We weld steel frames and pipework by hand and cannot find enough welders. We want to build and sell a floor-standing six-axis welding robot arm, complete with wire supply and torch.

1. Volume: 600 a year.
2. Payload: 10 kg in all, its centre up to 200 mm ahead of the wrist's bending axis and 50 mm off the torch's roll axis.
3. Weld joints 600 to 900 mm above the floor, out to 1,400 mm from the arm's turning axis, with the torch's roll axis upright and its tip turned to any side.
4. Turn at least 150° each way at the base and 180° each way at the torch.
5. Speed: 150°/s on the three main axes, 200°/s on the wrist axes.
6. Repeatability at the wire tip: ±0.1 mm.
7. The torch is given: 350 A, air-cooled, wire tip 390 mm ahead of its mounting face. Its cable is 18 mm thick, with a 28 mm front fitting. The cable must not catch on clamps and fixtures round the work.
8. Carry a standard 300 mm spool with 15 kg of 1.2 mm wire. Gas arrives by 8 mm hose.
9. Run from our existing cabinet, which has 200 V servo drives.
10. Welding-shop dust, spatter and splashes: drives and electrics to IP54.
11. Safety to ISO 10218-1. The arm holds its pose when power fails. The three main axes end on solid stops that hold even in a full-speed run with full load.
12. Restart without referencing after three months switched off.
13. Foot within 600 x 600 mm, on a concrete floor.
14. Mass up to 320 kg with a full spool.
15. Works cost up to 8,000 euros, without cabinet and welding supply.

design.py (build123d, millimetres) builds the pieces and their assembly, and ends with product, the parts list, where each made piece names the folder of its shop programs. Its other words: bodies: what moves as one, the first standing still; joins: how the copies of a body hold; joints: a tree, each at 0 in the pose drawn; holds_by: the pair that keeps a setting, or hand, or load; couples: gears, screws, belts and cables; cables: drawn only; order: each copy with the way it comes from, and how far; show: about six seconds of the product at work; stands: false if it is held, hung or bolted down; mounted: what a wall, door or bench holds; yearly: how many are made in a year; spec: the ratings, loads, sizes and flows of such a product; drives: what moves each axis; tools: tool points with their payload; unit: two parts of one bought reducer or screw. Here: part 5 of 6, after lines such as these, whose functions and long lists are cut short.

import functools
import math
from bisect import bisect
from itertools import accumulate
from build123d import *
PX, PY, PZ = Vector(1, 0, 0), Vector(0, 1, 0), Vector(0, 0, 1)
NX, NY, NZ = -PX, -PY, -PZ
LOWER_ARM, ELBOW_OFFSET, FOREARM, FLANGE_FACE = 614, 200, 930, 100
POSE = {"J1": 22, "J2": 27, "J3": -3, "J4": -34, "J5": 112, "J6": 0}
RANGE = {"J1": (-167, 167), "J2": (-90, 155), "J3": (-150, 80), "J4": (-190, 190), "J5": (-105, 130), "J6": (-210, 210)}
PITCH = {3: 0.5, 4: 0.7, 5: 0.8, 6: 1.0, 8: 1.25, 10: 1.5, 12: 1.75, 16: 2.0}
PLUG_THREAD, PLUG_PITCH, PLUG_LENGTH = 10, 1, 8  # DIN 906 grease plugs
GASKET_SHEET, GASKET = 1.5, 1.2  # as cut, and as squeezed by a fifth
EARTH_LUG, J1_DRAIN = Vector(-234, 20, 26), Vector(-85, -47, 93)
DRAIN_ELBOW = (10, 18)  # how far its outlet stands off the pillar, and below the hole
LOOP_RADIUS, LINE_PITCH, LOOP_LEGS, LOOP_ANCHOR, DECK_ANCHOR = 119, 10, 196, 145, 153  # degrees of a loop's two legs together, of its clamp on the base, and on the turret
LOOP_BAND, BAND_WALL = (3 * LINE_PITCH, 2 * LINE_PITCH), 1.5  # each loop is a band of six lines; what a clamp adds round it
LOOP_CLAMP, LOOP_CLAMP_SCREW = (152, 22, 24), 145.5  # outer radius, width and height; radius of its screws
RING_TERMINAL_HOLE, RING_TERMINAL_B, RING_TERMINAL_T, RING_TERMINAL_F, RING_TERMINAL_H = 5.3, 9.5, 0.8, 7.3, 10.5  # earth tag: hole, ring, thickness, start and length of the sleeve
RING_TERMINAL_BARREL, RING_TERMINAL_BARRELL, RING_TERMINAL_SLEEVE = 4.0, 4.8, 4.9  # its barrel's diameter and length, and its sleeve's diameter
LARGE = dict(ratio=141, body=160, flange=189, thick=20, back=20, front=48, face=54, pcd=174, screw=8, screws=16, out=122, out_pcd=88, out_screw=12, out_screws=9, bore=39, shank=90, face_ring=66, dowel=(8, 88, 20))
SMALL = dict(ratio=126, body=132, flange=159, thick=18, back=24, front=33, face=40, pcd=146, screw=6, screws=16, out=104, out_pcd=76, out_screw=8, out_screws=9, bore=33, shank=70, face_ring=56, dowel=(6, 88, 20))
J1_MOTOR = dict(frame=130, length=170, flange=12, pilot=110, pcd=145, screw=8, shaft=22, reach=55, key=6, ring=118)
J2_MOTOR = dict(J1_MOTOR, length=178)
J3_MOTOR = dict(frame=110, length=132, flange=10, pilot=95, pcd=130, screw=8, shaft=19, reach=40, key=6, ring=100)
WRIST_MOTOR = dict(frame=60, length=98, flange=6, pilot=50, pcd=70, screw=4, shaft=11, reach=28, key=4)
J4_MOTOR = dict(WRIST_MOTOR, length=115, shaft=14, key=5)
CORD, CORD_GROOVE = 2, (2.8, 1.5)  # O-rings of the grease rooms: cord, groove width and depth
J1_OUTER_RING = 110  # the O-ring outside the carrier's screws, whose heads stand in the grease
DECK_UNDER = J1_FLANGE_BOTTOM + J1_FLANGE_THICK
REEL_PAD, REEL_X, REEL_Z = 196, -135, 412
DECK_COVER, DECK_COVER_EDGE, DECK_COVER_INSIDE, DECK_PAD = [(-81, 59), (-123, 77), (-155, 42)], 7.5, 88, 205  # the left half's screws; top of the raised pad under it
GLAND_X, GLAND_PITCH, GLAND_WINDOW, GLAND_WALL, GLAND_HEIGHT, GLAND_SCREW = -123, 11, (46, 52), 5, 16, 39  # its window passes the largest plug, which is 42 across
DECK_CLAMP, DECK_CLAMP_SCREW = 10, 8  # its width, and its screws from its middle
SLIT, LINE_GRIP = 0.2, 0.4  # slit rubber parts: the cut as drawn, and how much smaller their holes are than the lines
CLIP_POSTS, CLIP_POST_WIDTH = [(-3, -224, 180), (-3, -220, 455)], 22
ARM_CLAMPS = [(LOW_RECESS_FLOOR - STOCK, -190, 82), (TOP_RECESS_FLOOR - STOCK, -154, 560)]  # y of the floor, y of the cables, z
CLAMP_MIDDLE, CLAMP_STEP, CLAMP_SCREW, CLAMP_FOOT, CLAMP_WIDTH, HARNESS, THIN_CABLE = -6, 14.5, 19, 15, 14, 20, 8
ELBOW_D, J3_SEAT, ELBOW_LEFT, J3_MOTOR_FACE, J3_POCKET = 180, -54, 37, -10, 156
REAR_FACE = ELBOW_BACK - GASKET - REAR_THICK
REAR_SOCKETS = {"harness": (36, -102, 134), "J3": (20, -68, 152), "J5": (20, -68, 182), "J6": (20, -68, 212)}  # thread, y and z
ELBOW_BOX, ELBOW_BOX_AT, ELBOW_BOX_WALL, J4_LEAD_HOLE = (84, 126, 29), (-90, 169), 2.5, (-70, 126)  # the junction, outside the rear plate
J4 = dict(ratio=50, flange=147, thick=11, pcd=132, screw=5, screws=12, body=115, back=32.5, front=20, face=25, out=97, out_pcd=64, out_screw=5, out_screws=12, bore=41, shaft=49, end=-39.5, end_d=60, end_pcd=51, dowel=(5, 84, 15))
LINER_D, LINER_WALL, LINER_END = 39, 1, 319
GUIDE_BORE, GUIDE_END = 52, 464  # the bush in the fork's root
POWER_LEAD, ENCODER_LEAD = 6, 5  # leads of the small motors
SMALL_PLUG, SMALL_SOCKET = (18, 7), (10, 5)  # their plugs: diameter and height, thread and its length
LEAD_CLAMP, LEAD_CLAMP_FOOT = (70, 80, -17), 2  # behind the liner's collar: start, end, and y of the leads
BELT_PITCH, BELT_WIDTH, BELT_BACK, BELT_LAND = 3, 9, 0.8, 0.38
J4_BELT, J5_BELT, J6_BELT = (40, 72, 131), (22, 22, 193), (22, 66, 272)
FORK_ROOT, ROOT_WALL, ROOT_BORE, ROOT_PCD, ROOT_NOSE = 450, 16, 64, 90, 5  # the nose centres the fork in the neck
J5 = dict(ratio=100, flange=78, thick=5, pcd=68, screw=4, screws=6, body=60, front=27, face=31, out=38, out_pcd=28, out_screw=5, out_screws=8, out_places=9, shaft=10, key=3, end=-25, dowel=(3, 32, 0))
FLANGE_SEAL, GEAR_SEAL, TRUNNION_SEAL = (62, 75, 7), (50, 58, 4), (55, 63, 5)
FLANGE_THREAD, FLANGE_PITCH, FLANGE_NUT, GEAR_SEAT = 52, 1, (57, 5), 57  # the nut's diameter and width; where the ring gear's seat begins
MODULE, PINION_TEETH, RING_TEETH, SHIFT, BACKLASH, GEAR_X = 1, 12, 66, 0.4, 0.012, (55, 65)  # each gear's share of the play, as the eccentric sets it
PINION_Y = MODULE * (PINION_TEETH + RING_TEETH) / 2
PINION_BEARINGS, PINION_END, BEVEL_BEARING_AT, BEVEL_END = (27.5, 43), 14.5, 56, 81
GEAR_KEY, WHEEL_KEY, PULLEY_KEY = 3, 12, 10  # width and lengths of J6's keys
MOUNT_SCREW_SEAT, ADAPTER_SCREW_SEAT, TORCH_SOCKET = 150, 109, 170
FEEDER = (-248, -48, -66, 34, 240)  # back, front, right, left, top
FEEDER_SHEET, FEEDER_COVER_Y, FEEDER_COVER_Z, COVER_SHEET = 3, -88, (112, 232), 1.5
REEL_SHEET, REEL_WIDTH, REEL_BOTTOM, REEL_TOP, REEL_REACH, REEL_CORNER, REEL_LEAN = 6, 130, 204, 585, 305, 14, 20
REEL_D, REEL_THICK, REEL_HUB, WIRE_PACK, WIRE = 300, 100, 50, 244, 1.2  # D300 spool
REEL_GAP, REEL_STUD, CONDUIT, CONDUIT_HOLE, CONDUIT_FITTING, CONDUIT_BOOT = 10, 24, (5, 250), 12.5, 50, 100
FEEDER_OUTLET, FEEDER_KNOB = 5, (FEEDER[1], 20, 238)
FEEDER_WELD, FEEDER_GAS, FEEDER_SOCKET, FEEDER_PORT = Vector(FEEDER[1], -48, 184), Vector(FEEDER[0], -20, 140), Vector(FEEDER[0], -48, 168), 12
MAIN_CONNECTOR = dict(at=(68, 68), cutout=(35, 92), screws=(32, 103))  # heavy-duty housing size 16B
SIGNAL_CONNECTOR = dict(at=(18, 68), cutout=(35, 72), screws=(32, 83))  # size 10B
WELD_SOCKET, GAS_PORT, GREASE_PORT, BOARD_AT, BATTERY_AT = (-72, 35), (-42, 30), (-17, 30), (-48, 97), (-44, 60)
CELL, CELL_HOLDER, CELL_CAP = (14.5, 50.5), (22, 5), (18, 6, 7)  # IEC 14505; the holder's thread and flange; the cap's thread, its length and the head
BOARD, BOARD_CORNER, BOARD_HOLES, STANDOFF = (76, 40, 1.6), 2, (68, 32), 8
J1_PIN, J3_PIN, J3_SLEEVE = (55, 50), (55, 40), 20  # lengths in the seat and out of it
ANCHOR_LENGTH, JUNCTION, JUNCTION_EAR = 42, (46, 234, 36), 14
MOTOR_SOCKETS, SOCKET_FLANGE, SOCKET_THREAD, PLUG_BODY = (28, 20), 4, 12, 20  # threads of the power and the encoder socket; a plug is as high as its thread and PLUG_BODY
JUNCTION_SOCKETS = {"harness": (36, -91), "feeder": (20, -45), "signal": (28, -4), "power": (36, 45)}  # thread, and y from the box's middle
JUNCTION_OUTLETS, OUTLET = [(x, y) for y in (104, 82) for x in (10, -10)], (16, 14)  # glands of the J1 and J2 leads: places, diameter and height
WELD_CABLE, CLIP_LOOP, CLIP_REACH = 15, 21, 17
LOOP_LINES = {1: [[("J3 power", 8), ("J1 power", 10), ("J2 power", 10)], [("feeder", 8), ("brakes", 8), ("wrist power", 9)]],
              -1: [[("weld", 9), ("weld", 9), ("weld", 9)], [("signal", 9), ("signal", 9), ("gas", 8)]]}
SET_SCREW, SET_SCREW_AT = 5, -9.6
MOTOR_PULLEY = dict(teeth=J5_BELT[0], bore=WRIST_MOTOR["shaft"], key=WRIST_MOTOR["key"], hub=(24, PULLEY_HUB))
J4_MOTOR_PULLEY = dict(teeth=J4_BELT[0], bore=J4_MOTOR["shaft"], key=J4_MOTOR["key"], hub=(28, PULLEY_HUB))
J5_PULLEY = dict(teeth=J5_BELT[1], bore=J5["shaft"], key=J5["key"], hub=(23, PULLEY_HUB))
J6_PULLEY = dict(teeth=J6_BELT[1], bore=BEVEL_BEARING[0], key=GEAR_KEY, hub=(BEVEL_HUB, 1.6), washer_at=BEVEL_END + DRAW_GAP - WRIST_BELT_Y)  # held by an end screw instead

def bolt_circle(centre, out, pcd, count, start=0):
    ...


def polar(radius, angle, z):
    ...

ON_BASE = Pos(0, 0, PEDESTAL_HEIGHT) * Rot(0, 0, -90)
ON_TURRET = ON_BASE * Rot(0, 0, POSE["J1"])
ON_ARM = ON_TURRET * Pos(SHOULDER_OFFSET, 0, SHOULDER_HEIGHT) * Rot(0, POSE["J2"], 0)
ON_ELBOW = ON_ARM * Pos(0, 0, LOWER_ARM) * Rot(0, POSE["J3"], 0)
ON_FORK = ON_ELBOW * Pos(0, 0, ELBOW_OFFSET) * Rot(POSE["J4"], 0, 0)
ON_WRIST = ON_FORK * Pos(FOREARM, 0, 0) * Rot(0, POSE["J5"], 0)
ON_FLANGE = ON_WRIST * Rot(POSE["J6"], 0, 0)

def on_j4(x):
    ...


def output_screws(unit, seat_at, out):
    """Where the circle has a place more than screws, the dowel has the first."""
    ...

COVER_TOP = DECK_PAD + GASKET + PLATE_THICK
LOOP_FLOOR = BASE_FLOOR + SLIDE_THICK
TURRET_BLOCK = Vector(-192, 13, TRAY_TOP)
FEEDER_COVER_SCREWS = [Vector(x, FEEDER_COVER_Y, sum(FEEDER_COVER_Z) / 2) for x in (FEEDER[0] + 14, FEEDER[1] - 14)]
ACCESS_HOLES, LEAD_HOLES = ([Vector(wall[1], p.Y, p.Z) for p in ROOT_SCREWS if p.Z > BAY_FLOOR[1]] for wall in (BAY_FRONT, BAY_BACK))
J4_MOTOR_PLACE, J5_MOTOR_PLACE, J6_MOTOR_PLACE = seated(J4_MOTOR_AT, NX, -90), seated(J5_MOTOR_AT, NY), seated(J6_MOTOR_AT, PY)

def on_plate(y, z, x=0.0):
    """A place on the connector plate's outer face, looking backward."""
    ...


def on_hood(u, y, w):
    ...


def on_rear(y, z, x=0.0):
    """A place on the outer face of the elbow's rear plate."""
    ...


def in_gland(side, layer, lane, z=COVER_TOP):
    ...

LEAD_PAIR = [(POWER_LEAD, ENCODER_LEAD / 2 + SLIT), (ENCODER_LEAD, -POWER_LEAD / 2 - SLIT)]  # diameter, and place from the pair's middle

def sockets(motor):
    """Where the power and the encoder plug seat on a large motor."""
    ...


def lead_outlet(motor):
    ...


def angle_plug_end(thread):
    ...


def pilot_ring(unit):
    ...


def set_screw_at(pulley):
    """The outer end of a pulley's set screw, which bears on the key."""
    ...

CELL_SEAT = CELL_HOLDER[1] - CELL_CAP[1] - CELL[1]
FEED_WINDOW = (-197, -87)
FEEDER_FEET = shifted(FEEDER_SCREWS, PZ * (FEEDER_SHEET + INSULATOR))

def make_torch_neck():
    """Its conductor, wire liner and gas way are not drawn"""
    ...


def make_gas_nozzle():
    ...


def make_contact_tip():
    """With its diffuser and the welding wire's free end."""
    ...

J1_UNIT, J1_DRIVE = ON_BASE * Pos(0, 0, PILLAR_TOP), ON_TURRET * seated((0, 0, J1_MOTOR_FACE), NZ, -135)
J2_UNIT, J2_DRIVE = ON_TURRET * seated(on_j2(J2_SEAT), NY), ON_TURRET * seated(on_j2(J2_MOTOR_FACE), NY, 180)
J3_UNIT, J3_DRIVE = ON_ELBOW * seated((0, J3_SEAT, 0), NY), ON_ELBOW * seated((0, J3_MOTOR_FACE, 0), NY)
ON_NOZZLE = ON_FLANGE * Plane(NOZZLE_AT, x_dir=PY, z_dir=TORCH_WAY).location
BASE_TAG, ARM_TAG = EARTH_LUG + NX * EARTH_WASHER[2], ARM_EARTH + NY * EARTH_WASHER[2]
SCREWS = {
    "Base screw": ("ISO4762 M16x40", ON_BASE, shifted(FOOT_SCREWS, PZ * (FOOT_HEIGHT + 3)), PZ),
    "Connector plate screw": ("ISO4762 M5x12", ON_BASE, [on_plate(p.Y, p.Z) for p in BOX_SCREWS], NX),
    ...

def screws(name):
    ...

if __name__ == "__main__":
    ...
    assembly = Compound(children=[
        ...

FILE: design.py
        ON_FLANGE * make_torch_neck(),  # Torch neck-1
        ON_NOZZLE * make_gas_nozzle(),  # Gas nozzle-1
        ON_NOZZLE * make_contact_tip(),  # Contact tip-1
        *screws("Base screw"),  # Base screw
        *screws("Connector plate screw"),  # Connector plate screw
        *screws("Connector screw"),  # Connector screw
        *screws("Board screw"),  # Board screw
        *screws("Shelf screw"),  # Shelf screw
        *screws("Earth screw"),  # Earth screw
        *screws("Loop clamp screw"),  # Loop clamp screw
        *screws("Deck clamp screw"),  # Deck clamp screw
        *screws("Deck cover screw"),  # Deck cover screw
        *screws("Gland screw"),  # Gland screw
        *screws("Arm earth screw"),  # Arm earth screw
        *screws("J1 case screw"),  # J1 case screw
        *screws("Deck screw"),  # Deck screw
        *screws("J1 carrier screw"),  # J1 carrier screw
        *screws("J1 motor screw"),  # J1 motor screw
        *screws("J1 draw screw"),  # J1 draw screw
        *screws("J2 case screw"),  # J2 case screw
        *screws("J2 carrier screw"),  # J2 carrier screw
        *screws("J2 motor screw"),  # J2 motor screw
        *screws("J2 draw screw"),  # J2 draw screw
        *screws("Turret junction screw"),  # Turret junction screw
        *screws("Reel bracket screw"),  # Reel bracket screw
        *screws("Clip screw"),  # Clip screw
        *screws("Clamp screw"),  # Clamp screw
        *screws("J3 case screw"),  # J3 case screw
        *screws("J3 carrier screw"),  # J3 carrier screw
        *screws("J3 motor screw"),  # J3 motor screw
        *screws("J3 draw screw"),  # J3 draw screw
        *screws("J4 housing screw"),  # J4 housing screw
        *screws("J4 output screw"),  # J4 output screw
        *screws("J4 pulley screw"),  # J4 pulley screw
        *screws("J4 motor screw"),  # J4 motor screw
        *screws("J4 plate screw"),  # J4 plate screw
        *screws("Rear plate screw"),  # Rear plate screw
        *screws("Collar screw"),  # Collar screw
        *screws("Elbow junction screw"),  # Elbow junction screw
        *screws("Elbow clamp screw"),  # Elbow clamp screw
        *screws("Accessory screw"),  # Accessory screw
        *screws("Feeder bracket screw"),  # Feeder bracket screw
        *screws("Feeder screw"),  # Feeder screw
        *screws("Feeder cover screw"),  # Feeder cover screw
        *screws("Fork screw"),  # Fork screw
        *screws("J5 housing screw"),  # J5 housing screw
        *screws("J5 output screw"),  # J5 output screw
        *screws("J5 motor screw"),  # J5 motor screw
        *screws("J5 plate screw"),  # J5 plate screw
        *screws("J6 motor screw"),  # J6 motor screw
        *screws("J6 plate screw"),  # J6 plate screw
        *screws("Right cover screw"),  # Right cover screw
        *screws("Left cover screw"),  # Left cover screw
        *screws("Trunnion screw"),  # Trunnion screw
        *screws("Wheel screw"),  # Wheel screw
        *screws("J6 pulley screw"),  # J6 pulley screw
        *screws("J6 housing screw"),  # J6 housing screw
        *screws("Tool screw"),  # Tool screw
        *screws("Mount screw"),  # Mount screw
    ])


# ---------------------------------------------------------------- product


def point(frame, p):
    return [round(v, 3) for v in (frame * Pos(Vector(p))).position]


def way(frame, v):
    return [round(c, 6) for c in ((frame * Pos(Vector(v))).position - frame.position).normalized()]


def copies(name, *numbers):
    return [f"{name}-{k}" for k in numbers]


def named(*names):
    """Copies by name: all the screws of a kind, the copy with that number, or the only one."""
    return [copy for name in names for copy in (copies(name, *range(1, len(SCREWS[name][2]) + 1)) if name in SCREWS else [name] if name[-1].isdigit() and name[-2] == "-" else [name + "-1"])]


def put(frame, out, travel, *names):
    return {"put": [copy for name in names for copy in ([name] if name[0] == "@" else named(name))], "from": way(frame, out), "travel": travel}


def round_corner(frame, name, *legs):
    """legs: travel and direction of each move, counted from its seat."""
    return {"put": named(name), "path": [[round(travel * c, 3) for c in way(frame, out)] for travel, out in legs]}


def drive_in(name, beyond=5):
    standard, frame, _, out = SCREWS[name]
    return put(frame, out, int(standard.split("x")[1]) + beyond, name)


def first(*names):
    return {"put": named(*names)}


def group(name, *steps):
    return {"group": name, "steps": list(steps)}


def made(name, material, finish, *threads):
    return name, {"folder": name.lower().replace(" ", "_").replace("-", "_"), "material": material, "finish": finish, **({"threads": list(threads)} if threads else {})}


def bought(name, material, finish, grams, *threads, **more):
    return {"bought": name, "material": material, "finish": finish, "grams": grams, **({"threads": list(threads)} if threads else {}), **more}


def thread(male, d, start, run, pitch=None):
    return {"male": male, "d": d, "pitch": pitch or PITCH[d], "from": [round(v, 3) for v in Vector(start)], "to": [round(v, 3) for v in Vector(start) + run]}


def output_threads(unit):
    return [thread(False, unit["out_screw"], p, NZ * 2 * unit["out_screw"]) for p in output_screws(unit, (0, 0, unit["face"]), PZ)]


def servo(axis, name, brake, motor, case_grams, rotor_grams):
    name = f"AC servo motor {name}, 3000 to 5000 rpm, 200 V, with 24 V brake of {brake} N m and 17-bit absolute encoder"
    large = "ring" in motor
    return {f"{axis} motor": bought(name, "aluminium", "black paint", case_grams, *(thread(True, d, p, PX * SOCKET_THREAD, 1) for p, d in zip(sockets(motor), MOTOR_SOCKETS) if large),
                                    *[thread(False, SMALL_SOCKET[0], lead_outlet(motor), PX * (SMALL_SOCKET[1] + 1), 0.75)] * (not large)),
            f"{axis} rotor": bought(name, "steel", "ground steel", rotor_grams, *[thread(False, 6, (0, 0, motor["reach"]), NZ * 18)] * large)}


def pulley_entry(pulley, grams):
    keyway_top = set_screw_at(pulley) + NX * (SET_SCREW - 0.2)
    threads = [] if "washer_at" in pulley else [thread(False, 4, keyway_top, PX * (pulley["hub"][0] / 2 - keyway_top.X))]
    return bought(f"toothed pulley 3M-9, {pulley['teeth']} teeth, bore {pulley['bore']} with keyway {pulley['key']} P9", "steel", "blackened steel", grams, *threads)


def plug_entry(size, contacts, grams, form="round"):
    return bought(f"keyed {form} plug M{size}, {contacts}, IP67", "zinc", "black plastic", grams, thread(False, size, (0, 0, 0), PZ * SOCKET_THREAD, 1))


def belt_entry(belt):
    return bought(f"timing belt round-tooth 3 mm, 9 wide, endless, {belt[2] * BELT_PITCH} long, {belt[2]} teeth", "rubber", "black rubber", round(belt[2] * 0.06), flexible=True)


def seal_entry(size, grams):
    return bought("rotary shaft seal {} x {} x {}, type A, fkm".format(*size), "rubber FKM", "black rubber", grams)


def hinge(name, on, moves, frame, axis, at=(0, 0, 0)):
    limits = {"range": [end - POSE[name] for end in RANGE[name]]} if name in RANGE else {}
    return {"name": name, "type": "hinge", "on": on, "moves": moves, "at": point(frame, at), "axis": way(frame, axis), **limits}


def large_motor(axis, gear, ring_copy, k, frame, travel):
    """The input gear goes on the motor's shaft, and then both go into the reducer."""
    return [group(f"{axis} drive", first(f"{axis} motor", f"{axis} rotor"), put(frame, PZ, 60, gear), drive_in(f"{axis} draw screw")),
            put(frame, NZ, 10, ring_copy), put(frame, NZ, travel, f"@{axis} drive"), drive_in(f"{axis} motor screw", travel - 25), put(frame, PX, 20, f"Motor plug-{k}", f"Encoder plug-{k}")]


def sealed_reducer(axis, frame, case, carrier, case_ring, carrier_ring, dowel):
    """A cycloidal reducer with its dowel, and the O-rings of its pilot and its face."""
    return group(f"{axis} reducer", first(case, carrier), put(frame, NZ, 25, case_ring), put(frame, PZ, 10, carrier_ring, dowel))


def belt_motor(axis, k, motor, plate, pulley, frame, pulley_at):
    """Motor, plate and pulley go in as one, plugged to a lead that is long enough to reach them outside. The belt is endless, not wound: it is looped over the pulleys with the plate slid in
    (a wrist pulley's rim takes 5.3 of the 6.5 mm), and tensioned by sliding it out"""
    return [group(f"{axis} drive", first(motor, motor.replace("motor", "rotor")), put(frame, PZ, 35, plate), drive_in(f"{axis} motor screw"), put(frame, PZ, 30, pulley), put(pulley_at, PX, 12, f"Pulley set screw-{k}"),
                  put(frame, NX, 12, f"Small motor plug-{k}")),
            put(frame, PZ, 150, f"@{axis} drive"), drive_in(f"{axis} plate screw"), {"put": [f"{axis} belt-1"], "in_place": "wound"}]


def bearing(name, k):
    return f"{name} outer-{k}", f"{name} inner-{k}"


BLUE, GREY = "#1685d6 paint", "#9a9da3 paint"
IRON, CAST_ALUMINIUM, STEEL, ALLOY_STEEL, GEAR_STEEL = "ductile iron", "aluminium A356", "mild steel S235", "alloy steel 42CrMo4", "case-hardening steel 16MnCr5"
LARGE_REDUCER = f"cycloidal reducer, size 80, {LARGE['ratio']} to 1, 784 N m, 1960 at peak, with main bearings and seals"
SMALL_REDUCER = f"cycloidal reducer, size 42, {SMALL['ratio']} to 1, 412 N m, 1029 at peak, with main bearings and seals"
J4_REDUCER = f"strain wave reducer, sealed large-bore unit 32, {J4['ratio']} to 1, 53 N m, 151 at peak"
J5_REDUCER = f"strain wave reducer, sealed high-torque unit 17 with input shaft, {J5['ratio']} to 1, 31 N m, 70 at peak, 143 for a moment"
STOP, SPOOL_HUB = "stop pin 20 g6 x 52, hardened, with bonded polyurethane sleeve 32 x 24", "spool hub 50 mm with drag brake and M12 stud"
COUPLING, SMALL_BEARING, NEEDLE = "wire conduit quick coupling M12, with insulating liner and boot", "ball bearing 689 C3, 9 x 17 x 5", "drawn cup needle bearing HK1010, 10 x 14 x 10"
TORCH, FEEDER_UNIT = "MIG torch 350 A, air-cooled, 35 degree neck, with collision mount", "four-roll wire feeder 24 V 80 W, with insulated feed plate, and with motor, encoder and gas valve sealed to IP54"
RING_TERMINAL = "crimp ring terminal M5, blue, 1.5-2.5 mm2"
J3_STOP = f"stop pin 20 g6 x {sum(J3_PIN)}, normalised C45, with bonded polyurethane sleeve 32 x {J3_SLEEVE}"
GLAND, HOLDER = "cable entry frame 46 x 52, IP54, with seal and slit grommet for twelve lines of 8 to 10 mm, nbr", "panel holder M22 for one 14505 cell, with screw cap, IP67"
THIN, BEVEL_PAIR = "angular contact ball bearing 71811, 55 x 72 x 9, for pairing", "bevel gear pair, module 1.25, 15 and 24 teeth, hardened and lapped"
SUPPORT, DOUBLE_ROW = "deep groove ball bearing 6812-2RS C3, 60 x 78 x 10", "double row angular contact ball bearing 3200-2RS, 10 x 30 x 14"
HARNESS_CONTACTS, LEAD_CONTACTS = "4 poles of 25 A and 44 of 7.5 A", "4 poles of 20 A and 8 of 5 A"

FRAMES = {"base": ON_BASE, "turret": ON_TURRET, "lower arm": ON_ARM, "elbow": ON_ELBOW, "forearm": ON_FORK, "wrist": ON_WRIST, "flange": ON_FLANGE}


def cable(d, finish, *runs):
    return {"d": d, "finish": finish, "through": [stop for stops in runs for stop in stops]}


def run(link, *stops):
    """Places and headings in the frame of one link."""
    return [[link, point(FRAMES[link], p), way(FRAMES[link], v)] for p, v in stops]


def plug_end(link, frame, motor, k):
    return [[link, point(frame, sockets(motor)[k] + PX * (MOTOR_SOCKETS[k] + PLUG_BODY)), way(frame, NX)]]


def paired(link, across, *stops):
    """The same for one lead of a pair; across is its place from the pair's middle at the first stop, and turns with the pair."""
    ways, leads = [Vector(v).normalized() for _, v in stops], []
    for (p, _), before, heading in zip(stops, ways[:1] + ways, ways):
        across -= (before + heading) * (across.dot(heading) / (1 + before.dot(heading)))
        leads.append((Vector(p) + across, heading))
    return run(link, *leads)


def round_j1(radius, angle, z, sense):
    return polar(radius, angle, z), polar(sense, angle + 90, 0)


def j1_loop(side, layer, lane):
    """One line of the rolling loop on the left (1) or right (-1) of the pillar: past the post, through the base's clamp, along the slide ring, up in a half circle, back under the deck,
    through the deck's clamp and up through the gland. The bend travels half as far as J1, and leaves 9 degrees of leg at the end of the range."""
    radius, inset = LOOP_RADIUS + (lane - 1) * LINE_PITCH, (layer + 0.5) * LINE_PITCH
    low, high = LOOP_FLOOR + inset, DECK_UNDER - 1 - inset
    bend, start, end = (high - low) / 2, LOOP_ANCHOR - math.degrees(LOOP_CLAMP[1] / 2 / LOOP_RADIUS), DECK_ANCHOR - math.degrees(DECK_CLAMP / 2 / LOOP_RADIUS)
    fold = (start + end + side * POSE["J1"] - LOOP_LEGS) / 2
    top = fold - side * POSE["J1"]
    fixed, moving = round_j1(radius, side * LOOP_ANCHOR, low + BAND_WALL, -side), round_j1(radius, side * DECK_ANCHOR, high, side)
    fixed, moving = ([(p + heading * way * width / 2, heading) for way in (-1, 1)] for (p, heading), width in ((fixed, LOOP_CLAMP[1]), (moving, DECK_CLAMP)))
    turn = [(polar(radius, side * (angle := fold - math.degrees(bend / radius) * math.sin(t)), low + bend * (1 - math.cos(t))), polar(-side * math.cos(t), side * angle + 90, math.sin(t))) for t in (k * math.pi / 4 for k in range(4))]
    return run("base", ((-140, side * (41 + (lane - 1) * LINE_PITCH), low + BAND_WALL), PX), *fixed, round_j1(radius, side * (start + fold) / 2, low, -side), *turn) + run(
        "turret", *(round_j1(radius, side * (top + (end - top) * k / 3), high, side) for k in range(3)), *moving, *((in_gland(side, layer, lane, COVER_TOP + z), PZ) for z in (2, GLAND_HEIGHT)))


def j1_line(side, layer, lane, start, *end, via=(), finish="black rubber"):
    """start: y, z and x of its terminal behind the connector plate."""
    return cable(LOOP_LINES[side][layer][lane][1], finish, run("base", (on_plate(*start), PX), *via), j1_loop(side, layer, lane), *end)


def junction_plug(name, heading=PZ):
    thread, y = JUNCTION_SOCKETS[name]
    return TURRET_BLOCK + Vector(0, y, JUNCTION[2] + SOCKET_FLANGE + thread + PLUG_BODY), heading


def arch(line, name, radius, angle):
    """From the gland over into a plug of the turret's junction; radius and angle give the line's place in the plug. The power lines lean to the left, past the others."""
    start, end = in_gland(*line) + Vector(8, 12) * (name == "power"), junction_plug(name)[0] + polar(radius, angle, 0)
    span = Vector(end.X - start.X, end.Y - start.Y)
    return run("turret", (end - span, PZ), (end - span / 2 + PZ * span.length / 2, span), (end, NZ))


def junction_outlet(k):
    return TURRET_BLOCK + Vector(*JUNCTION_OUTLETS[k], JUNCTION[2] + OUTLET[1]), PZ


def rear_plug(name):
    thread, y, z = REAR_SOCKETS[name]
    end = angle_plug_end(thread)
    return on_rear(y + end.X * (-1 if name == "harness" else 1), z, -ELBOW_BOX[2] - SOCKET_FLANGE - end.Z), PY


def small_plug(place, motor, side):
    """Where a pair of leads enters the side of a small motor's plug."""
    at = lead_outlet(motor) + Vector(-SMALL_PLUG[1] / 2, side * SMALL_PLUG[0] / 2)
    return point(place, at), way(place, NY * side)


def up_the_arm(side):
    """From the turret through the hollow lower arm and its two clamps; side: behind (-1) or before (1) the harness."""
    x = side * CLAMP_STEP
    low, top = ([((CLAMP_MIDDLE + x, y, z + end * CLAMP_WIDTH / 2), PZ) for end in (-1, 1)] for _, y, z in ARM_CLAMPS)
    return run("turret", ((-90, -182 - x, 232), (1, 0, -0.2)), ((20, -196 - x * 0.8, 230 - x * 0.8), PX), ((118 + 1.2 * x, -198, 320), (0.4, 0, 1))) + run(
        "lower arm", ((x - 12, -198, 0), (0.1, 0, 1)), *low, ((x - 8, -170, 300), (0, 0.08, 1)), ((x - 6, -153, 480), (0, 0.03, 1)), *top)


def round_j4(x, radius, angle, z=0):
    """The angle counts from the right side toward the top."""
    return Vector(x, -radius, 0).rotate(Axis.X, -angle) + PZ * z


def to_the_fork(axis, side, off):
    """A wrist motor's lead, off the middle of its pair: from its plug through the lead clamp, beside the torch cable through J4, in a slack bow through the neck, and through the guide bush
    to the grommet on the left (1) or right (-1) of the bay. It twists freely between clamp and grommet."""
    (start, end, y), (hole,), lying = LEAD_CLAMP, [p for p in LEAD_HOLES if p.Y * side > 0], (LINER_D - POWER_LEAD) / 2 - LINER_WALL - 0.5
    place = side * (POWER_LEAD + ENCODER_LEAD) / 2 + off - SLIT * math.copysign(1, off)
    angle, (plug, heading) = math.degrees(1.05 * place / lying), rear_plug(axis)
    return run("elbow", (plug + PZ * off, heading), *(((x, y, ELBOW_OFFSET + place), PX) for x in (start, end)), (round_j4(REAR_FACE, lying, angle, ELBOW_OFFSET), PX)) + run(
        "forearm", (round_j4(LINER_END + 5, lying, angle + 15), PX), (round_j4(385, 42, angle / 2 + 50), round_j4(1, 0.5, angle / 2 + 140)),
        (round_j4(FORK_ROOT + 2, 18, 90 + 30 * side) + PY * off, PX), *((hole + Vector(x, off), PX) for x in (-8, 3)))


def in_the_bay(side, off, *stops):
    """On from the grommet, with so much spare length that the motor is plugged outside its window."""
    return paired("forearm", PY * off, (next(p for p in LEAD_HOLES if p.Y * side > 0) + PX * 3, PX), *stops)[1:]


def to_j3(off, k, reach):
    plug, heading = rear_plug("J3")
    return run("elbow", (plug + NX * off, heading), ((66 - off, 40, 160), (0.5, 1, 0)), ((reach - 20, 74 + k * 26, 130), (0.8, 0.2, -1)),
               ((reach, sockets(J3_MOTOR)[k].Z * -1 + J3_MOTOR_FACE, 40), NZ)) + plug_end("elbow", J3_DRIVE, J3_MOTOR, k)


BLACK, SHEATH, EARTH, HOOD_UP = "black rubber", "#6f7378 rubber", "#8fb52b plastic", PZ.rotate(Axis.Y, -REEL_LEAN)
WELD_SPLICE, SPLICE_SIZE = Vector(-121, -22, 268), (22, 30)  # a crimped, sleeved joint of the three weld lines to one cable

# The breaker and fuses, the drives, the 24 V supply and the two-channel stop relay, which cuts the drives and drops the brakes, are in the cabinet; the cables end at the base's connectors.
# Base and lower arm have earth screws of their own; turret, elbow and forearm are earthed through the motors that they carry.
# The small keyed plugs at the battery board, and those of the J4 leads in the elbow junction, are not drawn
# Through J1 run twelve thin drag-chain lines, tied into two bands; the bend that travels has a radius of 7.5 diameters or more.
# The arm harness is a sleeve round 48 loose cores. Over J3 it has 330 mm free between two clamps, enough to follow the whole range at a radius of 68 mm, clear of the castings.
# The wrist motors' leads are insulated with FEP, which bears the heat of the torch cable beside them.
# Rail                    from                        to                                        by
# 3 x 200 V, 27 A peak    J1 drive (9 A rated)        J1 motor, with earth                      40 A contacts: main connector, J1 power line 4 x 2.5 mm2, turret junction, motor plug
# 3 x 200 V, 33 A peak    J2 drive (11 A rated)       J2 motor, with earth                      40 A contacts: main connector, J2 power line 4 x 2.5 mm2, turret junction, motor plug
# 3 x 200 V, 18 A peak    J3 drive (6 A rated)        J3 motor, with earth                      20 A contacts or more: J3 power line 4 x 1.5 mm2, arm harness, elbow junction, J3 power lead
# 3 x 200 V, 7 A peak     J4 drive (2.3 A rated)      J4 motor, with earth                      7.5 A contacts or more: wrist power line 12 x 0.5 mm2, arm harness, elbow junction, J4 power lead
# 3 x 200 V, 5 A peak     J5 and J6 drives (1.6 A)    the two wrist motors, with earth          the same, then a power lead each through J4 to the motor's plug
# 24 V, 3.5 A             brake output of each drive  six spring brakes (0.9 A large, 0.3 A)    brake line 12 x 0.25 mm2, then a pair in each power lead
# 5 V, 0.9 A              encoder port of each drive  six absolute encoders, RS-485             two screened signal lines 9 x 2 x 0.14 mm2, junctions, encoder leads
# 3.6 V, 0.3 mA           cell in the panel's holder  the encoders' turn counters               fuse on the battery board, signal connector, a pair for each in the signal lines
# 24 V, 4 A               welding supply              feeder motor, its encoder, gas valve      signal connector, feeder line 2 x 0.75 and 8 x 0.25 mm2, turret junction, feeder cable
# 24 V, 10 mA             cabinet's collision input   switch in the collision mount             feeder line and cable, a pair in the torch cable
# 14 to 36 V, 350 A       welding supply, plus        contact tip; back by the work clamp       weld socket, three weld lines of 16 mm2, weld cable 50 mm2, insulated feeder, torch cable
CABLES = [
    *(j1_line(1, layer, lane, (MAIN_CONNECTOR["at"][0] + (lane - 1) * 11, 52 + 14 * layer, 14), arch((1, layer, lane), "power", 8.8, angle))  # the motors' power and brake lines
      for layer, lane, angle in ((0, 0, 120), (0, 1, 48), (0, 2, -24), (1, 1, 192), (1, 2, 264))),
    *(j1_line(*line, (SIGNAL_CONNECTOR["at"][0] + y, z, 14), arch(line, "signal", 5.6, angle)) for line, y, z, angle in (((1, 1, 0), 8, 56, 100), ((-1, 1, 0), 1, 46, 220), ((-1, 1, 1), -11, 46, 340))),  # feeder and signal lines
    *(j1_line(-1, 0, lane, (WELD_SOCKET[0] + y, WELD_SOCKET[1] + z, 24), run("turret", (WELD_SPLICE + polar(5.5, angle, 0), PZ))) for lane, y, z, angle in ((0, 7, 3, 30), (1, 0, -5, 270), (2, -7, 3, 150))),  # weld lines
    cable(SPLICE_SIZE[0], BLACK, run("turret", (WELD_SPLICE, PZ), (WELD_SPLICE + PZ * SPLICE_SIZE[1], PZ))),
    j1_line(-1, 1, 2, (*GAS_PORT, 16), run("turret", ((-148, -36, 284), (-0.1, -1, 0.8)), ((-130, -130, 298), (0.2, -1, -0.2)), ((-124, -194, 264), (0.1, -0.25, -1))), up_the_arm(1),  # shielding gas
            run("elbow", ((30, -190, 36), (0.5, -0.4, 1)), ((70, -190, 160), (0, 0.4, 1)), ((24, -128, 212), (-1, 0.6, 0)), ((-48, -102, 178), (-1, 0.05, -0.5)), ((-169, -97, 116), (-1, 0.05, -0.5)), ((-292, -44, 78), (-0.4, 0.8, 0.3)),
                (FEEDER_GAS + NX * FEEDER_PORT, PX)), via=[((-195, -47, 40), (1, -0.1, 0))], finish="white plastic"),
    cable(8, "white plastic", run("base", (J1_DRAIN - Vector(DRAIN_ELBOW[0], 0, DRAIN_ELBOW[1]), NZ), ((-125, -47, 45), NX), ((-170, -42, 44), (-1, 0.3, -0.1)), (on_plate(*GREASE_PORT, 16), NX))),  # grease drain tube
    cable(3.5, EARTH, run("base", (on_plate(MAIN_CONNECTOR["at"][0] + 8, 32, 14), PX), ((-234, 64, 30), (0, -1, -0.1)), (BASE_TAG + Vector(-RING_TERMINAL_BARREL / 2, RING_TERMINAL_F + RING_TERMINAL_H, 0), NY))),  # earth wires, 2.5 mm2
    cable(3.5, EARTH, run("lower arm", (ARM_TAG + Vector(0, -RING_TERMINAL_BARREL / 2, RING_TERMINAL_F + RING_TERMINAL_H), PZ), ((17, -170, 26), (-0.3, -0.6, 1)), ((CLAMP_MIDDLE + 7, -179, 62), (-0.3, -0.3, 1)))),
    cable(3, BLACK, run("base", (on_plate(*BATTERY_AT, 3 - CELL_SEAT), PX), (on_plate(-34, 76, 70), (0, 0.6, 1)), (on_plate(-24, 92, 50), NX), (on_plate(-24, 92, STANDOFF + BOARD[2]), NX))),  # battery lead
    cable(4, BLACK, run("base", (on_plate(-36, 108, STANDOFF + BOARD[2]), PX), (on_plate(-10, 102, 40), (0, 1, -0.2)), (on_plate(SIGNAL_CONNECTOR["at"][0], 94, 14), NX))),  # back-up lead of the encoders
    cable(9, BLACK, run("turret", junction_outlet(0), ((-150, 124, 318), (1, 0, 0.5))), plug_end("turret", J1_DRIVE, J1_MOTOR, 0)),
    cable(6, BLACK, run("turret", junction_outlet(1), ((-150, 122, 358), (1, -0.1, 0.4))), plug_end("turret", J1_DRIVE, J1_MOTOR, 1)),
    cable(9, BLACK, run("turret", junction_outlet(2), ((-130, 84, 410), (1, -0.1, 0.8))), plug_end("turret", J2_DRIVE, J2_MOTOR, 0)),

    cable(6, BLACK, run("turret", junction_outlet(3), ((-146, 100, 422), (1, 0.1, 0.8))), plug_end("turret", J2_DRIVE, J2_MOTOR, 1)),
    cable(HARNESS, SHEATH, run("turret", junction_plug("harness"), ((-193, -165, 352), (0.1, -1, -0.35)), ((-163, -203, 272), (0.5, 0.4, -0.9))), up_the_arm(0),  # arm harness
          run("elbow", ((-38, -189, 21), (-0.5, -0.8, 0.35)), ((-40, -243, 79), (0.4, -0.25, 0.8)), ((8, -229, 129), (0.65, 0.6, 0.35)), (rear_plug("harness")[0] + NY * (CLAMP_WIDTH + 2), PY), rear_plug("harness"))),
    cable(8, BLACK, to_j3(-2.7, 0, 146)),
    cable(5, BLACK, to_j3(4.2, 1, 130)),
    *(cable(d, BLACK, paired("elbow", PY * off, *((on_rear(*J4_LEAD_HOLE, x), PX) for x in (ELBOW_BOX_WALL - ELBOW_BOX[2], 110)), small_plug(J4_MOTOR_PLACE, J4_MOTOR, 1))) for d, off in LEAD_PAIR),
    *(cable(d, BLACK, to_the_fork("J5", -1, off), in_the_bay(-1, off, ((557, -33, 31), PX), ((609, -35, 33), (1, 0.25, 0.3)), ((641, 6, 30), (0.6, 0.9, -0.35)), small_plug(J5_MOTOR_PLACE, WRIST_MOTOR, -1))) for d, off in LEAD_PAIR),
    *(cable(d, BLACK, to_the_fork("J6", 1, off), in_the_bay(1, off, ((546, 31, 60), (0.2, 0, 1)), ((547, 9, 81), NY), ((553, -15, 87), (0.55, -1, 0)), small_plug(J6_MOTOR_PLACE, WRIST_MOTOR, -1))) for d, off in LEAD_PAIR),
    cable(8, BLACK, run("turret", junction_plug("feeder"), ((-218, -62, 316), (-0.6, -1, 0)), ((-246, -112, 266), (-0.1, -0.4, -1)),  # feeder cable, with its spare length in a tied coil
                        *((Vector(-246 + 3 * k, -168, 246) + NZ.rotate(Axis.X, -90 * k) * 28, Vector(0.1, -1, 0).rotate(Axis.X, -90 * k)) for k in range(5)),
                        ((-200, -202, 217), PX), ((-139, -170, 218), (1, 0.35, 0.1))), up_the_arm(-1),
          run("elbow", ((-48, -190, -3), (-0.9, -0.55, 0.5)), ((-120, -175, 40), (-1, 0.5, 0.3)), ((-250, -100, 70), (-1, 0.5, 0.2)), ((-306, -60, 122), (0, 0.3, 1)), (FEEDER_SOCKET + NX * FEEDER_PORT, PX))),
    cable(WELD_CABLE, BLACK, run("turret", (WELD_SPLICE + PZ * SPLICE_SIZE[1], PZ), ((-112, -100, 366), (0, -1, 0)), ((-116, -204, 316), (0, -0.7, -0.7)), ((-70, -240, 238), (1, -0.1, -0.5)), ((60, -228, 214), PX),  # weld cable
                                 ((150, -228, 330), (0, 0, 1))),
          run("lower arm", ((-14, -232, 40), (0.2, 0, 1)), *(((x, y - CLIP_LOOP / 2, z + dz), PZ) for x, y, z in CLIP_POSTS for dz in (-10, 10))),
          run("elbow", ((-31, -259, -19), (-0.1, -0.05, 1)), ((-41, -246, 117), (0.35, 0.7, 0.6)), ((9, -121, 174), (0.4, 0.85, 0.2)), (FEEDER_WELD + PX * FEEDER_PORT, NX))),
    cable(9, BLACK, run("turret", (on_hood(*CONDUIT, CONDUIT_FITTING), HOOD_UP), (on_hood(*CONDUIT, CONDUIT_BOOT), HOOD_UP), ((-275, 248, 745), (-1, -0.05, 0.12)),
                         ((-730, 190, 757), (-1, -0.15, 0)), ((-990, 150, 762), (-1, -0.2, 0.1)), ((-1070, 120, 841), (0.1, -0.2, 1)),  # wire conduit
                        ((-842, 90, 984), (1, -0.1, 0.4))), run("elbow", ((-420, 0, 80), (0.6, 0, 1)), (on_j4(FEEDER[0] - 22), PX))),
    cable(WIRE, "copper", run("turret", (Vector(REEL_X, CONDUIT[1], REEL_Z) + PX.rotate(Axis.Y, -40) * (WIRE_PACK + WIRE) / 2, PZ.rotate(Axis.Y, -40)), (on_hood(*CONDUIT, -13), HOOD_UP))),  # welding wire, off the spool
    cable(WIRE, "copper", run("elbow", (on_j4(FEED_WINDOW[0]), PX), (on_j4(FEED_WINDOW[1]), PX))),  # and between the rolls
    cable(18, BLACK, run("elbow", (on_j4(FEEDER_OUTLET), PX), (on_j4(GUIDE_END), PX)), run("forearm", ((500, 0, -1), PX), ((720, 0, -4), PX)),  # torch cable
          run("wrist", ((-2, 0, -67), (-0.35, 0, 0.95)), ((11, 0, -8), (0.7, 0, 0.7)), ((52, 0, 9), PX)), run("flange", ((MOUNT_SCREW_SEAT - 5, 0, 0), PX), ((TORCH_SOCKET, 0, 0), PX))),
]

product = {
    "name": "Six-axis hollow-wrist arc welding arm",
    "yearly": 600,
    "pieces": {
        **dict([
            *(made(name, STEEL, GREY) for name in ("Floor plate", "Column", "Top plate")),
            *(made(name, IRON, BLUE) for name in ("Base", "Turret", "Lower arm")),
            *(made(name, CAST_ALUMINIUM, BLUE) for name in ("Elbow housing", "Neck", "Fork", "Right cover", "Left cover", "Wrist body")),
            *(made(name, "rubber NBR", "black rubber") for name in ("Connector gasket", "Elbow gasket", "Cover gasket", "Deck gasket")),
            *(made(name, STEEL, "zinc steel") for name in ("J4 motor plate", "Wrist motor plate")),
            *(made(name, STEEL, "black paint") for name in ("Reel bracket", "Feeder bracket")),
            *(made(name, GEAR_STEEL, "ground steel") for name in ("Ring gear", "Pinion shaft")),
            made("Hollow flange", ALLOY_STEEL, "ground steel", thread(True, FLANGE_THREAD, (0, 0, GEAR_X[0] - FLANGE_NUT[1] - 0.5), PZ * (FLANGE_NUT[1] + 0.5), FLANGE_PITCH)),
            made("Flange nut", ALLOY_STEEL, "steel", thread(False, FLANGE_THREAD, (0, 0, GEAR_X[0]), NZ * FLANGE_NUT[1], FLANGE_PITCH)),
            made("Trunnion", ALLOY_STEEL, "ground steel"),
            made("Liner", "PTFE", "white plastic"),
            made("Liner collar", "acetal (POM)", "black plastic"),
            made("Connector plate", STEEL, BLUE),
            made("Battery board", "FR4", "green plastic"),
            made("J1 motor flange", "steel C45", "blackened steel"),
            made("J4 pulley", "aluminium 6061-T6", "aluminium"),
            made("Elbow rear plate", "aluminium 5052-H32", BLUE),
            made("Feeder cover", "steel DC01", "#a9a9a6 paint"),
            made("J6 housing", "aluminium 6061-T6", BLUE),
            *(made(name, "steel C45", "ground steel") for name in ("Bearing sleeve", "Bearing spacer")),
            *(made(name, "phenolic laminate", "black plastic") for name in ("Torch adapter", "Feeder insulator")),
            made("Deck cover", STEEL, BLUE),
            *(made(name, "acetal (POM)", "black plastic") for name in ("Liner bush", "Flange bush", "Loop shelf", "Guide bush", "Slide ring")),
            made("Loop guide", "stainless steel 304", "stainless steel"),
            made("Pressure disc", "steel C45", "zinc steel"),
        ]),
        **{name: {"bought": standard} for name, (standard, *_) in SCREWS.items()},
        **{name: {"bought": standard} for name, standard in (
            ("Anchor", f"ROD M16x{ANCHOR_LENGTH}"), ("Anchor washer", "ISO7089 M16"), ("Anchor nut", "ISO4032 M16"), ("Base washer", "ISO7089 M16"), ("Base dowel", "ISO2338 12x24"), ("Housing dowel", "ISO2338 4x12"),
            ("Tool dowel", "ISO2338 4x10"), ("Mount dowel", "ISO2338 4x10"), ("Large carrier dowel", "ISO2338 8x16"), ("Deck dowel", "ISO2338 8x16"), ("J3 dowel", "ISO2338 6x12"), ("J4 dowel", "ISO2338 5x10"),
            ("Fork dowel", "ISO2338 6x12"), ("J5 dowel", "ISO2338 3x6"), ("Standoff", "STANDOFF M3x8"), ("Reel axle nut", "ISO7040 M12"), ("Conduit nut", "ISO4035 M12"),
            ("Guide screw", "ISO7380 M4x10"), ("Pulley set screw", f"ISO4026 M4x{SET_SCREW}"))},
        **{name + " O-ring": {"bought": f"ORING {bore}x{CORD}"} for name, bore in (
            ("Large", J1_MOTOR["ring"]), ("Large case", pilot_ring(LARGE)), ("Large carrier", LARGE["face_ring"]), ("J3", J3_MOTOR["ring"]), ("J3 case", pilot_ring(SMALL)), ("J3 carrier", SMALL["face_ring"]),
            ("J1 flange", J1_OUTER_RING))},
        **servo("J1", "1.5 kW, 4.8 N m", 16, J1_MOTOR, 5500, 1700),
        **servo("J2", "2 kW, 6.4 N m", 16, J2_MOTOR, 6200, 1900),
        **servo("J3", "1 kW, 3.2 N m", 8, J3_MOTOR, 3300, 800),
        **servo("J4", "400 W, 1.27 N m", 1.3, J4_MOTOR, 1300, 300),
        **servo("Wrist", "200 W, 0.64 N m", 1.3, WRIST_MOTOR, 1050, 200),
        "Large reducer case": bought(LARGE_REDUCER, "steel", "blackened steel", 4300),
        "Large reducer carrier": bought(LARGE_REDUCER, "steel", "ground steel", 5000, *output_threads(LARGE)),
        "Large input gear": bought(LARGE_REDUCER, "steel", "ground steel", 520),
        "J3 reducer case": bought(SMALL_REDUCER, "steel", BLUE, 2800),
        "J3 reducer carrier": bought(SMALL_REDUCER, "steel", BLUE, 3500, *output_threads(SMALL)),
        "J3 input gear": bought(SMALL_REDUCER, "steel", "ground steel", 280),
        "J4 reducer housing": bought(J4_REDUCER, "steel", "steel", 1500),
        "J4 reducer output": bought(J4_REDUCER, "steel", "ground steel", 2100, *output_threads(J4)),
        "J4 reducer input": bought(J4_REDUCER, "steel", "ground steel", 340, *(thread(False, 4, p, PZ * 7) for p in bolt_circle((0, 0, J4["end"]), PZ, J4["end_pcd"], 6))),
        "J5 reducer housing": bought(J5_REDUCER, "steel", "steel", 400),
        "J5 reducer output": bought(J5_REDUCER, "steel", "ground steel", 270, *output_threads(J5)),
        "J5 reducer input": bought(J5_REDUCER, "steel", "ground steel", 40),
        "Bevel pinion": bought(BEVEL_PAIR, "steel", "ground steel", 22, thread(False, 4, (0, 0, BEVEL_END - PINION_Y), NZ * 10)),
        "Bevel wheel": bought(BEVEL_PAIR, "steel", "ground steel", 32),
        "Wheel key": bought(f"parallel key DIN 6885 A 3 x 3 x {WHEEL_KEY}", "steel C45", "steel", 0.8),
        "Pulley key": bought(f"parallel key DIN 6885 A 3 x 3 x {PULLEY_KEY}", "steel C45", "steel", 0.7),
        "Wheel shim": bought("shim ring 9 x 11.5, 0.4 to 0.6 in steps of 0.02", "spring steel", "steel", 0.15),
        "Pinion shim": bought("shim ring 10 x 12.5, 0.4 to 0.6 in steps of 0.02", "spring steel", "steel", 0.17),
        "End washer": bought("shaft end washer 4.5 x 14 x 1.5", "steel", "blackened steel", 1.6),
        "Eccentric pin": bought("eccentric adjusting pin 4 and 8, throw 0.5, hexagon socket 3", "hardened steel", "ground steel", 2.7),
        "Bevel bearing outer": bought(DOUBLE_ROW, "bearing steel", "ground steel", 33),
        "Bevel bearing inner": bought(DOUBLE_ROW, "bearing steel", "ground steel", 18),
        "Support bearing outer": bought(SUPPORT, "bearing steel", "ground steel", 60),
        "Support bearing inner": bought(SUPPORT, "bearing steel", "ground steel", 45),
        "Pinion bearing outer": bought(SMALL_BEARING, "bearing steel", "ground steel", 2.6),
        "Pinion bearing inner": bought(SMALL_BEARING, "bearing steel", "ground steel", 1.8),
        "Needle cup": bought(NEEDLE, "case-hardened sheet steel", "bright steel", 2.3),
        "Needles": bought(NEEDLE, "bearing steel", "bright steel", 1.8),
        "Thin bearing outer": bought(THIN, "bearing steel", "ground steel", 46),
        "Thin bearing inner": bought(THIN, "bearing steel", "ground steel", 37),
        "J4 motor pulley": pulley_entry(J4_MOTOR_PULLEY, 115),
        "Motor pulley": pulley_entry(MOTOR_PULLEY, 40),
        "J5 pulley": pulley_entry(J5_PULLEY, 41),
        "J6 pulley": pulley_entry(J6_PULLEY, 290),
        "J4 belt": belt_entry(J4_BELT),
        "J5 belt": belt_entry(J5_BELT),
        "J6 belt": belt_entry(J6_BELT),
        "Flange seal": seal_entry(FLANGE_SEAL, 18),
        "Gear room seal": seal_entry(GEAR_SEAL, 4),
        "Trunnion seal": seal_entry(TRUNNION_SEAL, 8),
        "Base seal": bought("slim V-ring, bore 325, for a shaft of 330 to 340 mm, nbr", "rubber NBR", "black rubber", 50),
        "End cap": bought("sealing end cap 40 x 4, nbr", "rubber NBR", "black rubber", 6),
        "Hole plug": bought("ribbed blanking plug for holes of 13 to 15 mm, nbr", "rubber NBR", "black rubber", 2),
        "Lead grommet": bought("slit ribbed grommet for holes of 21 to 23 mm and two leads of 6 and 5 mm, nbr", "rubber NBR", "black rubber", 4),
        "Insulating bush": bought("insulating shoulder bush M6, 9 x 5.5, glass-filled", "PA6", "black plastic", 0.6),
        "Stop pin": bought(STOP, "hardened steel", "ground steel", 126),
        "Stop buffer": bought(STOP, "TPU", "black rubber", 15),
        "J1 stop pin": bought(f"stop pin 20 g6 x {sum(J1_PIN)}, 42CrMo4 tempered to 1000 MPa", "steel", "ground steel", 258),
        "Stop pad": bought("polyurethane buffer pad 20 x 17 x 6, 90 Shore A", "TPU", "black rubber", 2.4),
        "J3 stop pin": bought(J3_STOP, "steel C45", "ground steel", 233),
        "J3 stop buffer": bought(J3_STOP, "TPU", "black rubber", 12),
        "Grease plug": bought("taper screw plug DIN906 M10x1, steel, hexagon socket 5", "steel", "zinc steel", 4, thread(True, PLUG_THREAD, (0, 0, 0), NZ * PLUG_LENGTH, PLUG_PITCH)),
        "Eye bolt": bought("eye bolt DIN580 M10, 230 kg, steel C15E, zinc-plated", "steel", "zinc steel", 93, thread(True, 10, (0, 0, 0), NZ * 17)),
        "Cable clip": bought("rubber-lined cable saddle for 15 mm cable, two M6", "steel", "zinc steel", 18),
        **{name + " harness clamp": bought(f"cable clamp for three lines, 8, {HARNESS} and 8 mm, rubber-lined, {floor - cables + HARNESS / 2 + 3:g} high", "PA6", "black plastic", 25) for name, (floor, cables, _) in zip(("Lower", "Upper"), ARM_CLAMPS)},
        **{name + " loop clamp": bought("slit clamp for a cable band of 30 x 20 mm, rubber-lined", "PA6", "black plastic", 16) for name in ("Left", "Right")},
        "Elbow harness clamp": bought(f"stand-off cable clamp for {HARNESS} mm, rubber-lined, two M5", "PA6", "black plastic", 26),
        "Lead clamp": bought("stand-off cable clamp for four leads of 5 and 6 mm, rubber-lined, two M4", "PA6", "black plastic", 6),
        "Deck clamp": bought("hanging clamp for a cable band of 30 x 20 mm, rubber-lined, with brass inserts M4", "PA6", "black plastic", 14,
                             *(thread(False, 4, (LOOP_RADIUS + u, 0, DECK_PAD + GASKET), NZ * 10) for u in (-DECK_CLAMP_SCREW, DECK_CLAMP_SCREW))),
        "Deck gland": bought(GLAND, "PA6", "black plastic", 22),
        "Deck grommet": bought(GLAND, "rubber NBR", "black rubber", 33),
        "Earth washer": bought("serrated lock washer DIN 6798 A 5.3", "spring steel", "zinc steel", 0.3),
        "Earth tag": bought(RING_TERMINAL, "copper, tinned", "tin", 0.76),
        "Earth tag sleeve": bought(RING_TERMINAL, "pvc", "blue plastic", 0.09),
        "Harness angle plug": plug_entry(36, HARNESS_CONTACTS, 170, "angle"),
        "Harness plug": plug_entry(36, HARNESS_CONTACTS, 150),
        "Lead angle plug": plug_entry(20, LEAD_CONTACTS, 65, "angle"),
        "Small motor plug": bought("keyed flat angle plug of a 60 frame servo, 4 poles of 7.5 A and 8 of 1 A, IP67", "zinc", "black plastic", 9, thread(True, SMALL_SOCKET[0], (0, 0, 0), NZ * SMALL_SOCKET[1], 0.75)),
        "Lead plug": plug_entry(20, LEAD_CONTACTS, 60),
        "Motor plug": plug_entry(28, "4 poles of 40 A and 2 of 5 A", 105),
        "Encoder plug": plug_entry(20, "9 poles of 5 A", 60),
        "Power trunk plug": plug_entry(36, "8 poles of 40 A, 4 of 25 A and 24 of 7.5 A", 160),
        "Signal trunk plug": plug_entry(28, "48 poles of 5 A", 100),
        "Main connector": bought("heavy-duty connector size 16B, bulkhead housing with modular insert, 40 A contacts for J1 to J3 and 10 A for the rest, earth first", "aluminium", "grey paint", 290),
        "Signal connector": bought("heavy-duty connector size 10B, bulkhead housing with modular insert, 5 A signal contacts", "aluminium", "grey paint", 210),
        "Weld socket": bought("welding panel socket 35-50, insulated, 400 A", "PA6", "black plastic", 90, thread(True, 24, (0, 0, 0), NZ * 14, 1.5)),
        "Weld socket nut": bought("lock nut M24 x 1.5", "PA6", "black plastic", 3, thread(False, 24, (0, 0, 0), PZ * 5, 1.5)),
        "Gas port": bought("bulkhead union M16 x 1.5 for 8 mm gas hose", "brass", "brass", 35, thread(True, 16, (0, 0, 0), NZ * 16, 1.5)),
        "Grease port": bought("bulkhead union M16 x 1.5 for 8 mm tube, port M10 x 1", "brass", "brass", 45, thread(True, 16, (0, 0, 0), NZ * 16, 1.5), thread(False, PLUG_THREAD, (0, 0, 4), PZ * 10, PLUG_PITCH)),
        "Drain elbow": bought("swivel elbow M10 x 1 for 8 mm tube", "brass", "brass", 30, thread(True, PLUG_THREAD, (0, 0, 0), NZ * PLUG_LENGTH, PLUG_PITCH)),
        "Gas port nut": bought("lock nut M16 x 1.5", "brass", "brass", 6, thread(False, 16, (0, 0, 0), PZ * 5, 1.5)),
        "Battery pack": bought("lithium cell ER14505, 3.6 V 2.6 Ah, primary", "steel", "steel", 18),
        "Battery holder": bought(HOLDER, "PA6", "black plastic", 12, thread(True, CELL_HOLDER[0], (0, 0, 0), NZ * 14, 1.5), thread(False, CELL_CAP[0], (0, 0, CELL_HOLDER[1]), NZ * (CELL_CAP[1] + 1), 1)),
        "Battery cap": bought("screw cap M18 x 1 of the cell holder, with contact spring and seal", "PA6", "black plastic", 5, thread(True, CELL_CAP[0], (0, 0, 0), NZ * CELL_CAP[1], 1)),
        "Battery holder nut": bought("lock nut M22 x 1.5", "PA6", "black plastic", 2, thread(False, CELL_HOLDER[0], (0, 0, 0), PZ * 4, 1.5)),
        "Turret junction": bought("plug-in distribution box, IP65, 40 A", "aluminium", "black paint", 820,
                                  *(thread(True, size, (0, y, JUNCTION[2] + SOCKET_FLANGE), PZ * SOCKET_THREAD, 1) for size, y in JUNCTION_SOCKETS.values())),
        "Elbow junction": bought("plug-in distribution box with base seal, IP65, 25 A", "aluminium", "black paint", 330,
                                 *(thread(True, size, on_rear(y, z, -ELBOW_BOX[2] - SOCKET_FLANGE), NX * SOCKET_THREAD, 1) for size, y, z in REAR_SOCKETS.values())),
        "Wire feeder": bought(FEEDER_UNIT, "aluminium", "#35373b paint", 4300, *(thread(False, 6, p, PZ * 14) for p in FEEDER_FEET), *(thread(False, 4, p + PY * COVER_SHEET, PY * 10) for p in FEEDER_COVER_SCREWS),
                              thread(True, 10, FEEDER_KNOB, PX * 20)),
        "Feed roll": bought(FEEDER_UNIT, "steel", "ground steel", 65),
        "Pressure knob": bought(FEEDER_UNIT, "PA6", "#b3261e plastic", 70, thread(False, 10, (0, 0, 0), PZ * 20)),
        "Reel axle": bought(SPOOL_HUB, "steel", "zinc steel", 390, thread(True, 12, (0, 0, 0), NZ * REEL_STUD)),
        "Reel hub": bought(SPOOL_HUB, "PA6", "black plastic", 180, thread(True, 40, (0, 0, REEL_GAP + REEL_THICK - 1), PZ * 13, 3)),
        "Reel cap": bought("spool hub cap M40 x 3", "PA6", "black plastic", 30, thread(False, 40, (0, 0, 0), PZ * 13, 3)),
        "Wire spool": bought("spool D300 with 15 kg of 1.2 mm welding wire", "steel", "#2b2b2d plastic", 15700),
        "Conduit fitting": bought(COUPLING, "brass", "nickel", 60, thread(True, 12, (0, 0, 0), NZ * 13)),
        "Conduit boot": bought(COUPLING, "rubber NBR", "black rubber", 9),
        "Collision mount": bought(TORCH, "aluminium", "black paint", 750),
        "Torch neck": bought(TORCH, "stainless steel", "stainless steel", 380),
        "Gas nozzle": bought(TORCH, "copper", "nickel", 70),
        "Contact tip": bought(TORCH, "copper", "copper", 30),
    },
    "bodies": {
        "base": named("Floor plate", "Base"),
        "turret": named("Turret", "J1 motor flange", "Large reducer carrier-1", "Large reducer case-2", "J1 motor", "J2 motor", "Turret junction", "Reel bracket", "Reel axle", "Reel axle nut", "Deck grommet", "Large carrier O-ring-1",
                        "Large case O-ring-2", "Conduit fitting", "Conduit boot", "Conduit nut", "Deck screw", "J1 carrier screw", "J1 motor screw", "J2 case screw", "J2 motor screw", "Turret junction screw", "Reel bracket screw",
                        "Large carrier dowel-1", "Deck dowel", "Deck clamp screw", "Power trunk plug", "Signal trunk plug", "Harness plug", "Lead plug", "Deck gland", "Deck cover", "Deck gasket", "Deck cover screw",
                        "Gland screw", "J1 flange O-ring")
        + copies("Large O-ring", 1, 2) + copies("Motor plug", 1, 2) + copies("Encoder plug", 1, 2) + copies("Deck clamp", 1, 2) + copies("Stop pad", 1, 2) + copies("Grease plug", 1, 3) + copies("Eye bolt", 1, 2),
        "lower arm": named("Lower arm", "Large reducer carrier-2", "J3 reducer carrier", "J2 carrier screw", "J3 carrier screw", "Clip screw", "Large carrier O-ring-2", "J3 carrier O-ring", "Lower harness clamp", "Upper harness clamp",
                           "Clamp screw", "Large carrier dowel-2", "J3 dowel", "Earth washer-2", "Earth tag-2", "Earth tag sleeve-2", "Arm earth screw", "Stop pin", "Stop buffer") + copies("Cable clip", 1, 2) + copies("Grease plug", 4, 5),
        "elbow": named("Elbow housing", "J3 reducer case", "J3 motor", "J3 O-ring", "J3 case O-ring", "J4 reducer housing", "J4 motor", "J4 motor plate", "J4 belt", "Elbow gasket", "Elbow rear plate", "Elbow junction", "Elbow harness clamp",
                       "Liner collar", "Liner", "Feeder bracket", "Wire feeder", "Pressure knob", "Feeder cover", "Grease plug-6", "J3 case screw", "J3 motor screw", "J4 housing screw", "J4 motor screw", "J4 plate screw",
                       "Rear plate screw", "Collar screw", "Elbow junction screw", "Accessory screw", "Feeder bracket screw", "Feeder screw", "Feeder cover screw", "Lead clamp", "Feeder insulator", "Motor plug-3", "Encoder plug-3",
                       "Harness angle plug", "Elbow clamp screw", "Lead grommet-1", "Small motor plug-1", "Eye bolt-3")
        + copies("J3 stop pin", 1, 2) + copies("J3 stop buffer", 1, 2) + copies("Lead angle plug", 1, 2, 3) + copies("Insulating bush", 1, 2, 3, 4)
        + copies("Feed roll", 1, 2, 3, 4),
        "forearm": named("Neck", "Liner bush", "Fork", "J4 reducer output", "J5 reducer housing", "J5 belt", "J6 belt", "Right cover", "Left cover", "Trunnion seal", "Support bearing outer", "J4 output screw", "Fork screw",
                         "J5 housing screw", "J5 motor screw", "J5 plate screw", "J6 motor screw", "J6 plate screw", "Right cover screw", "Left cover screw", "J4 dowel", "Fork dowel", "Guide bush")
        + copies("Wrist motor", 1, 2) + copies("Wrist motor plate", 1, 2) + copies("Cover gasket", 1, 2) + copies("Hole plug", 1, 2) + copies("Lead grommet", 2, 3) + copies("Small motor plug", 2, 3),
        "wrist": named("Wrist body", "J5 reducer output", "J5 dowel", "Pressure disc", "End cap", "Trunnion", "Support bearing inner", "Bearing sleeve", "Gear room seal", "J6 housing", "Flange seal", "J5 output screw", "Trunnion screw",
                       "J6 housing screw", "Housing dowel", "Eccentric pin", "Bevel bearing outer", "Pinion bearing outer", "Needle cup", "Needles")  # the needles roll round in their cup
        + copies("Thin bearing outer", 1, 2) + copies("Grease plug", 7, 8),
        "flange": named("Hollow flange", "Bearing spacer", "Ring gear", "Flange nut", "Tool dowel", "Flange bush", "Torch adapter", "Mount dowel", "Collision mount", "Torch neck", "Gas nozzle", "Contact tip", "Tool screw",
                        "Mount screw") + copies("Thin bearing inner", 1, 2),
        "J1 rotor": named("J1 rotor", "Large input gear-1", "J1 draw screw"),
        "J2 rotor": named("J2 rotor", "Large input gear-2", "J2 draw screw"),
        "J3 rotor": named("J3 rotor", "J3 input gear", "J3 draw screw"),
        "J4 input": named("J4 reducer input", "J4 pulley", "J4 pulley screw"),
        "J4 rotor": named("J4 rotor", "J4 motor pulley", "Pulley set screw-1"),
        "J5 input": named("J5 reducer input", "J5 pulley", "Pulley set screw-4"),
        "J5 rotor": named("Wrist rotor-1", "Motor pulley-1", "Pulley set screw-2"),
        "J6 pinion": named("Pinion shaft", "Bevel wheel", "Wheel key", "Wheel shim", "Wheel screw", "Pinion bearing inner"),
        "J6 bevel shaft": named("Bevel pinion", "Pinion shim", "Bevel bearing inner", "Pulley key", "J6 pulley", "End washer", "J6 pulley screw"),
        "J6 rotor": named("Wrist rotor-2", "Motor pulley-2", "Pulley set screw-3"),
        "spool": named("Reel hub", "Wire spool", "Reel cap"),
    },
    "joins": [
        ["Column-1", "Floor plate-1", "weld"],
        ["Top plate-1", "Column-1", "weld"],
        *([copy, host + "-1", "glue"] for host, bonded in {"Base": ["J1 stop pin-1"], "Turret": copies("Stop pad", 1, 2), "Lower arm": ["Stop pin-1"], "Elbow housing": copies("J3 stop pin", 1, 2)}.items() for copy in bonded),
        *([copy, named(host)[0], "press"] for host, pressed in {
            "Top plate": copies("Base dowel", 1, 2),
            "Base": ["Base seal-1"],
            "Connector plate": copies("Standoff", 1, 2, 3, 4),
            "Conduit fitting": ["Conduit boot-1"],
            "J1 motor flange": ["Deck dowel-1"],
            "Large reducer carrier-1": ["Large carrier dowel-1"],
            "Large reducer carrier-2": ["Large carrier dowel-2"],
            "J3 reducer carrier": ["J3 dowel-1"],
            "J4 reducer output": ["J4 dowel-1"],
            "J5 reducer output": ["J5 dowel-1"],
            "Liner collar": ["Liner-1"],
            "Elbow rear plate": ["Lead grommet-1"],
            "Neck": ["Fork dowel-1"],
            "Fork": named("Trunnion seal", "Guide bush") + copies("Hole plug", 1, 2) + copies("Lead grommet", 2, 3),
            "Wrist body": named("End cap", "Gear room seal", "Pinion bearing outer", "Bearing sleeve", "Housing dowel"),
            "Bearing sleeve": ["Needle cup-1"],
            "Trunnion": named("Support bearing inner", "Bevel bearing outer"),
            "J6 housing": ["Flange seal-1", *copies("Thin bearing outer", 1, 2)],
            "Hollow flange": named("Ring gear", "Tool dowel") + copies("Thin bearing inner", 1, 2),
            "Torch adapter": ["Mount dowel-1"],
            "Pinion shaft": ["Pinion bearing inner-1"],
            "Bevel pinion": ["Bevel bearing inner-1"],
        }.items() for copy in pressed),
    ],
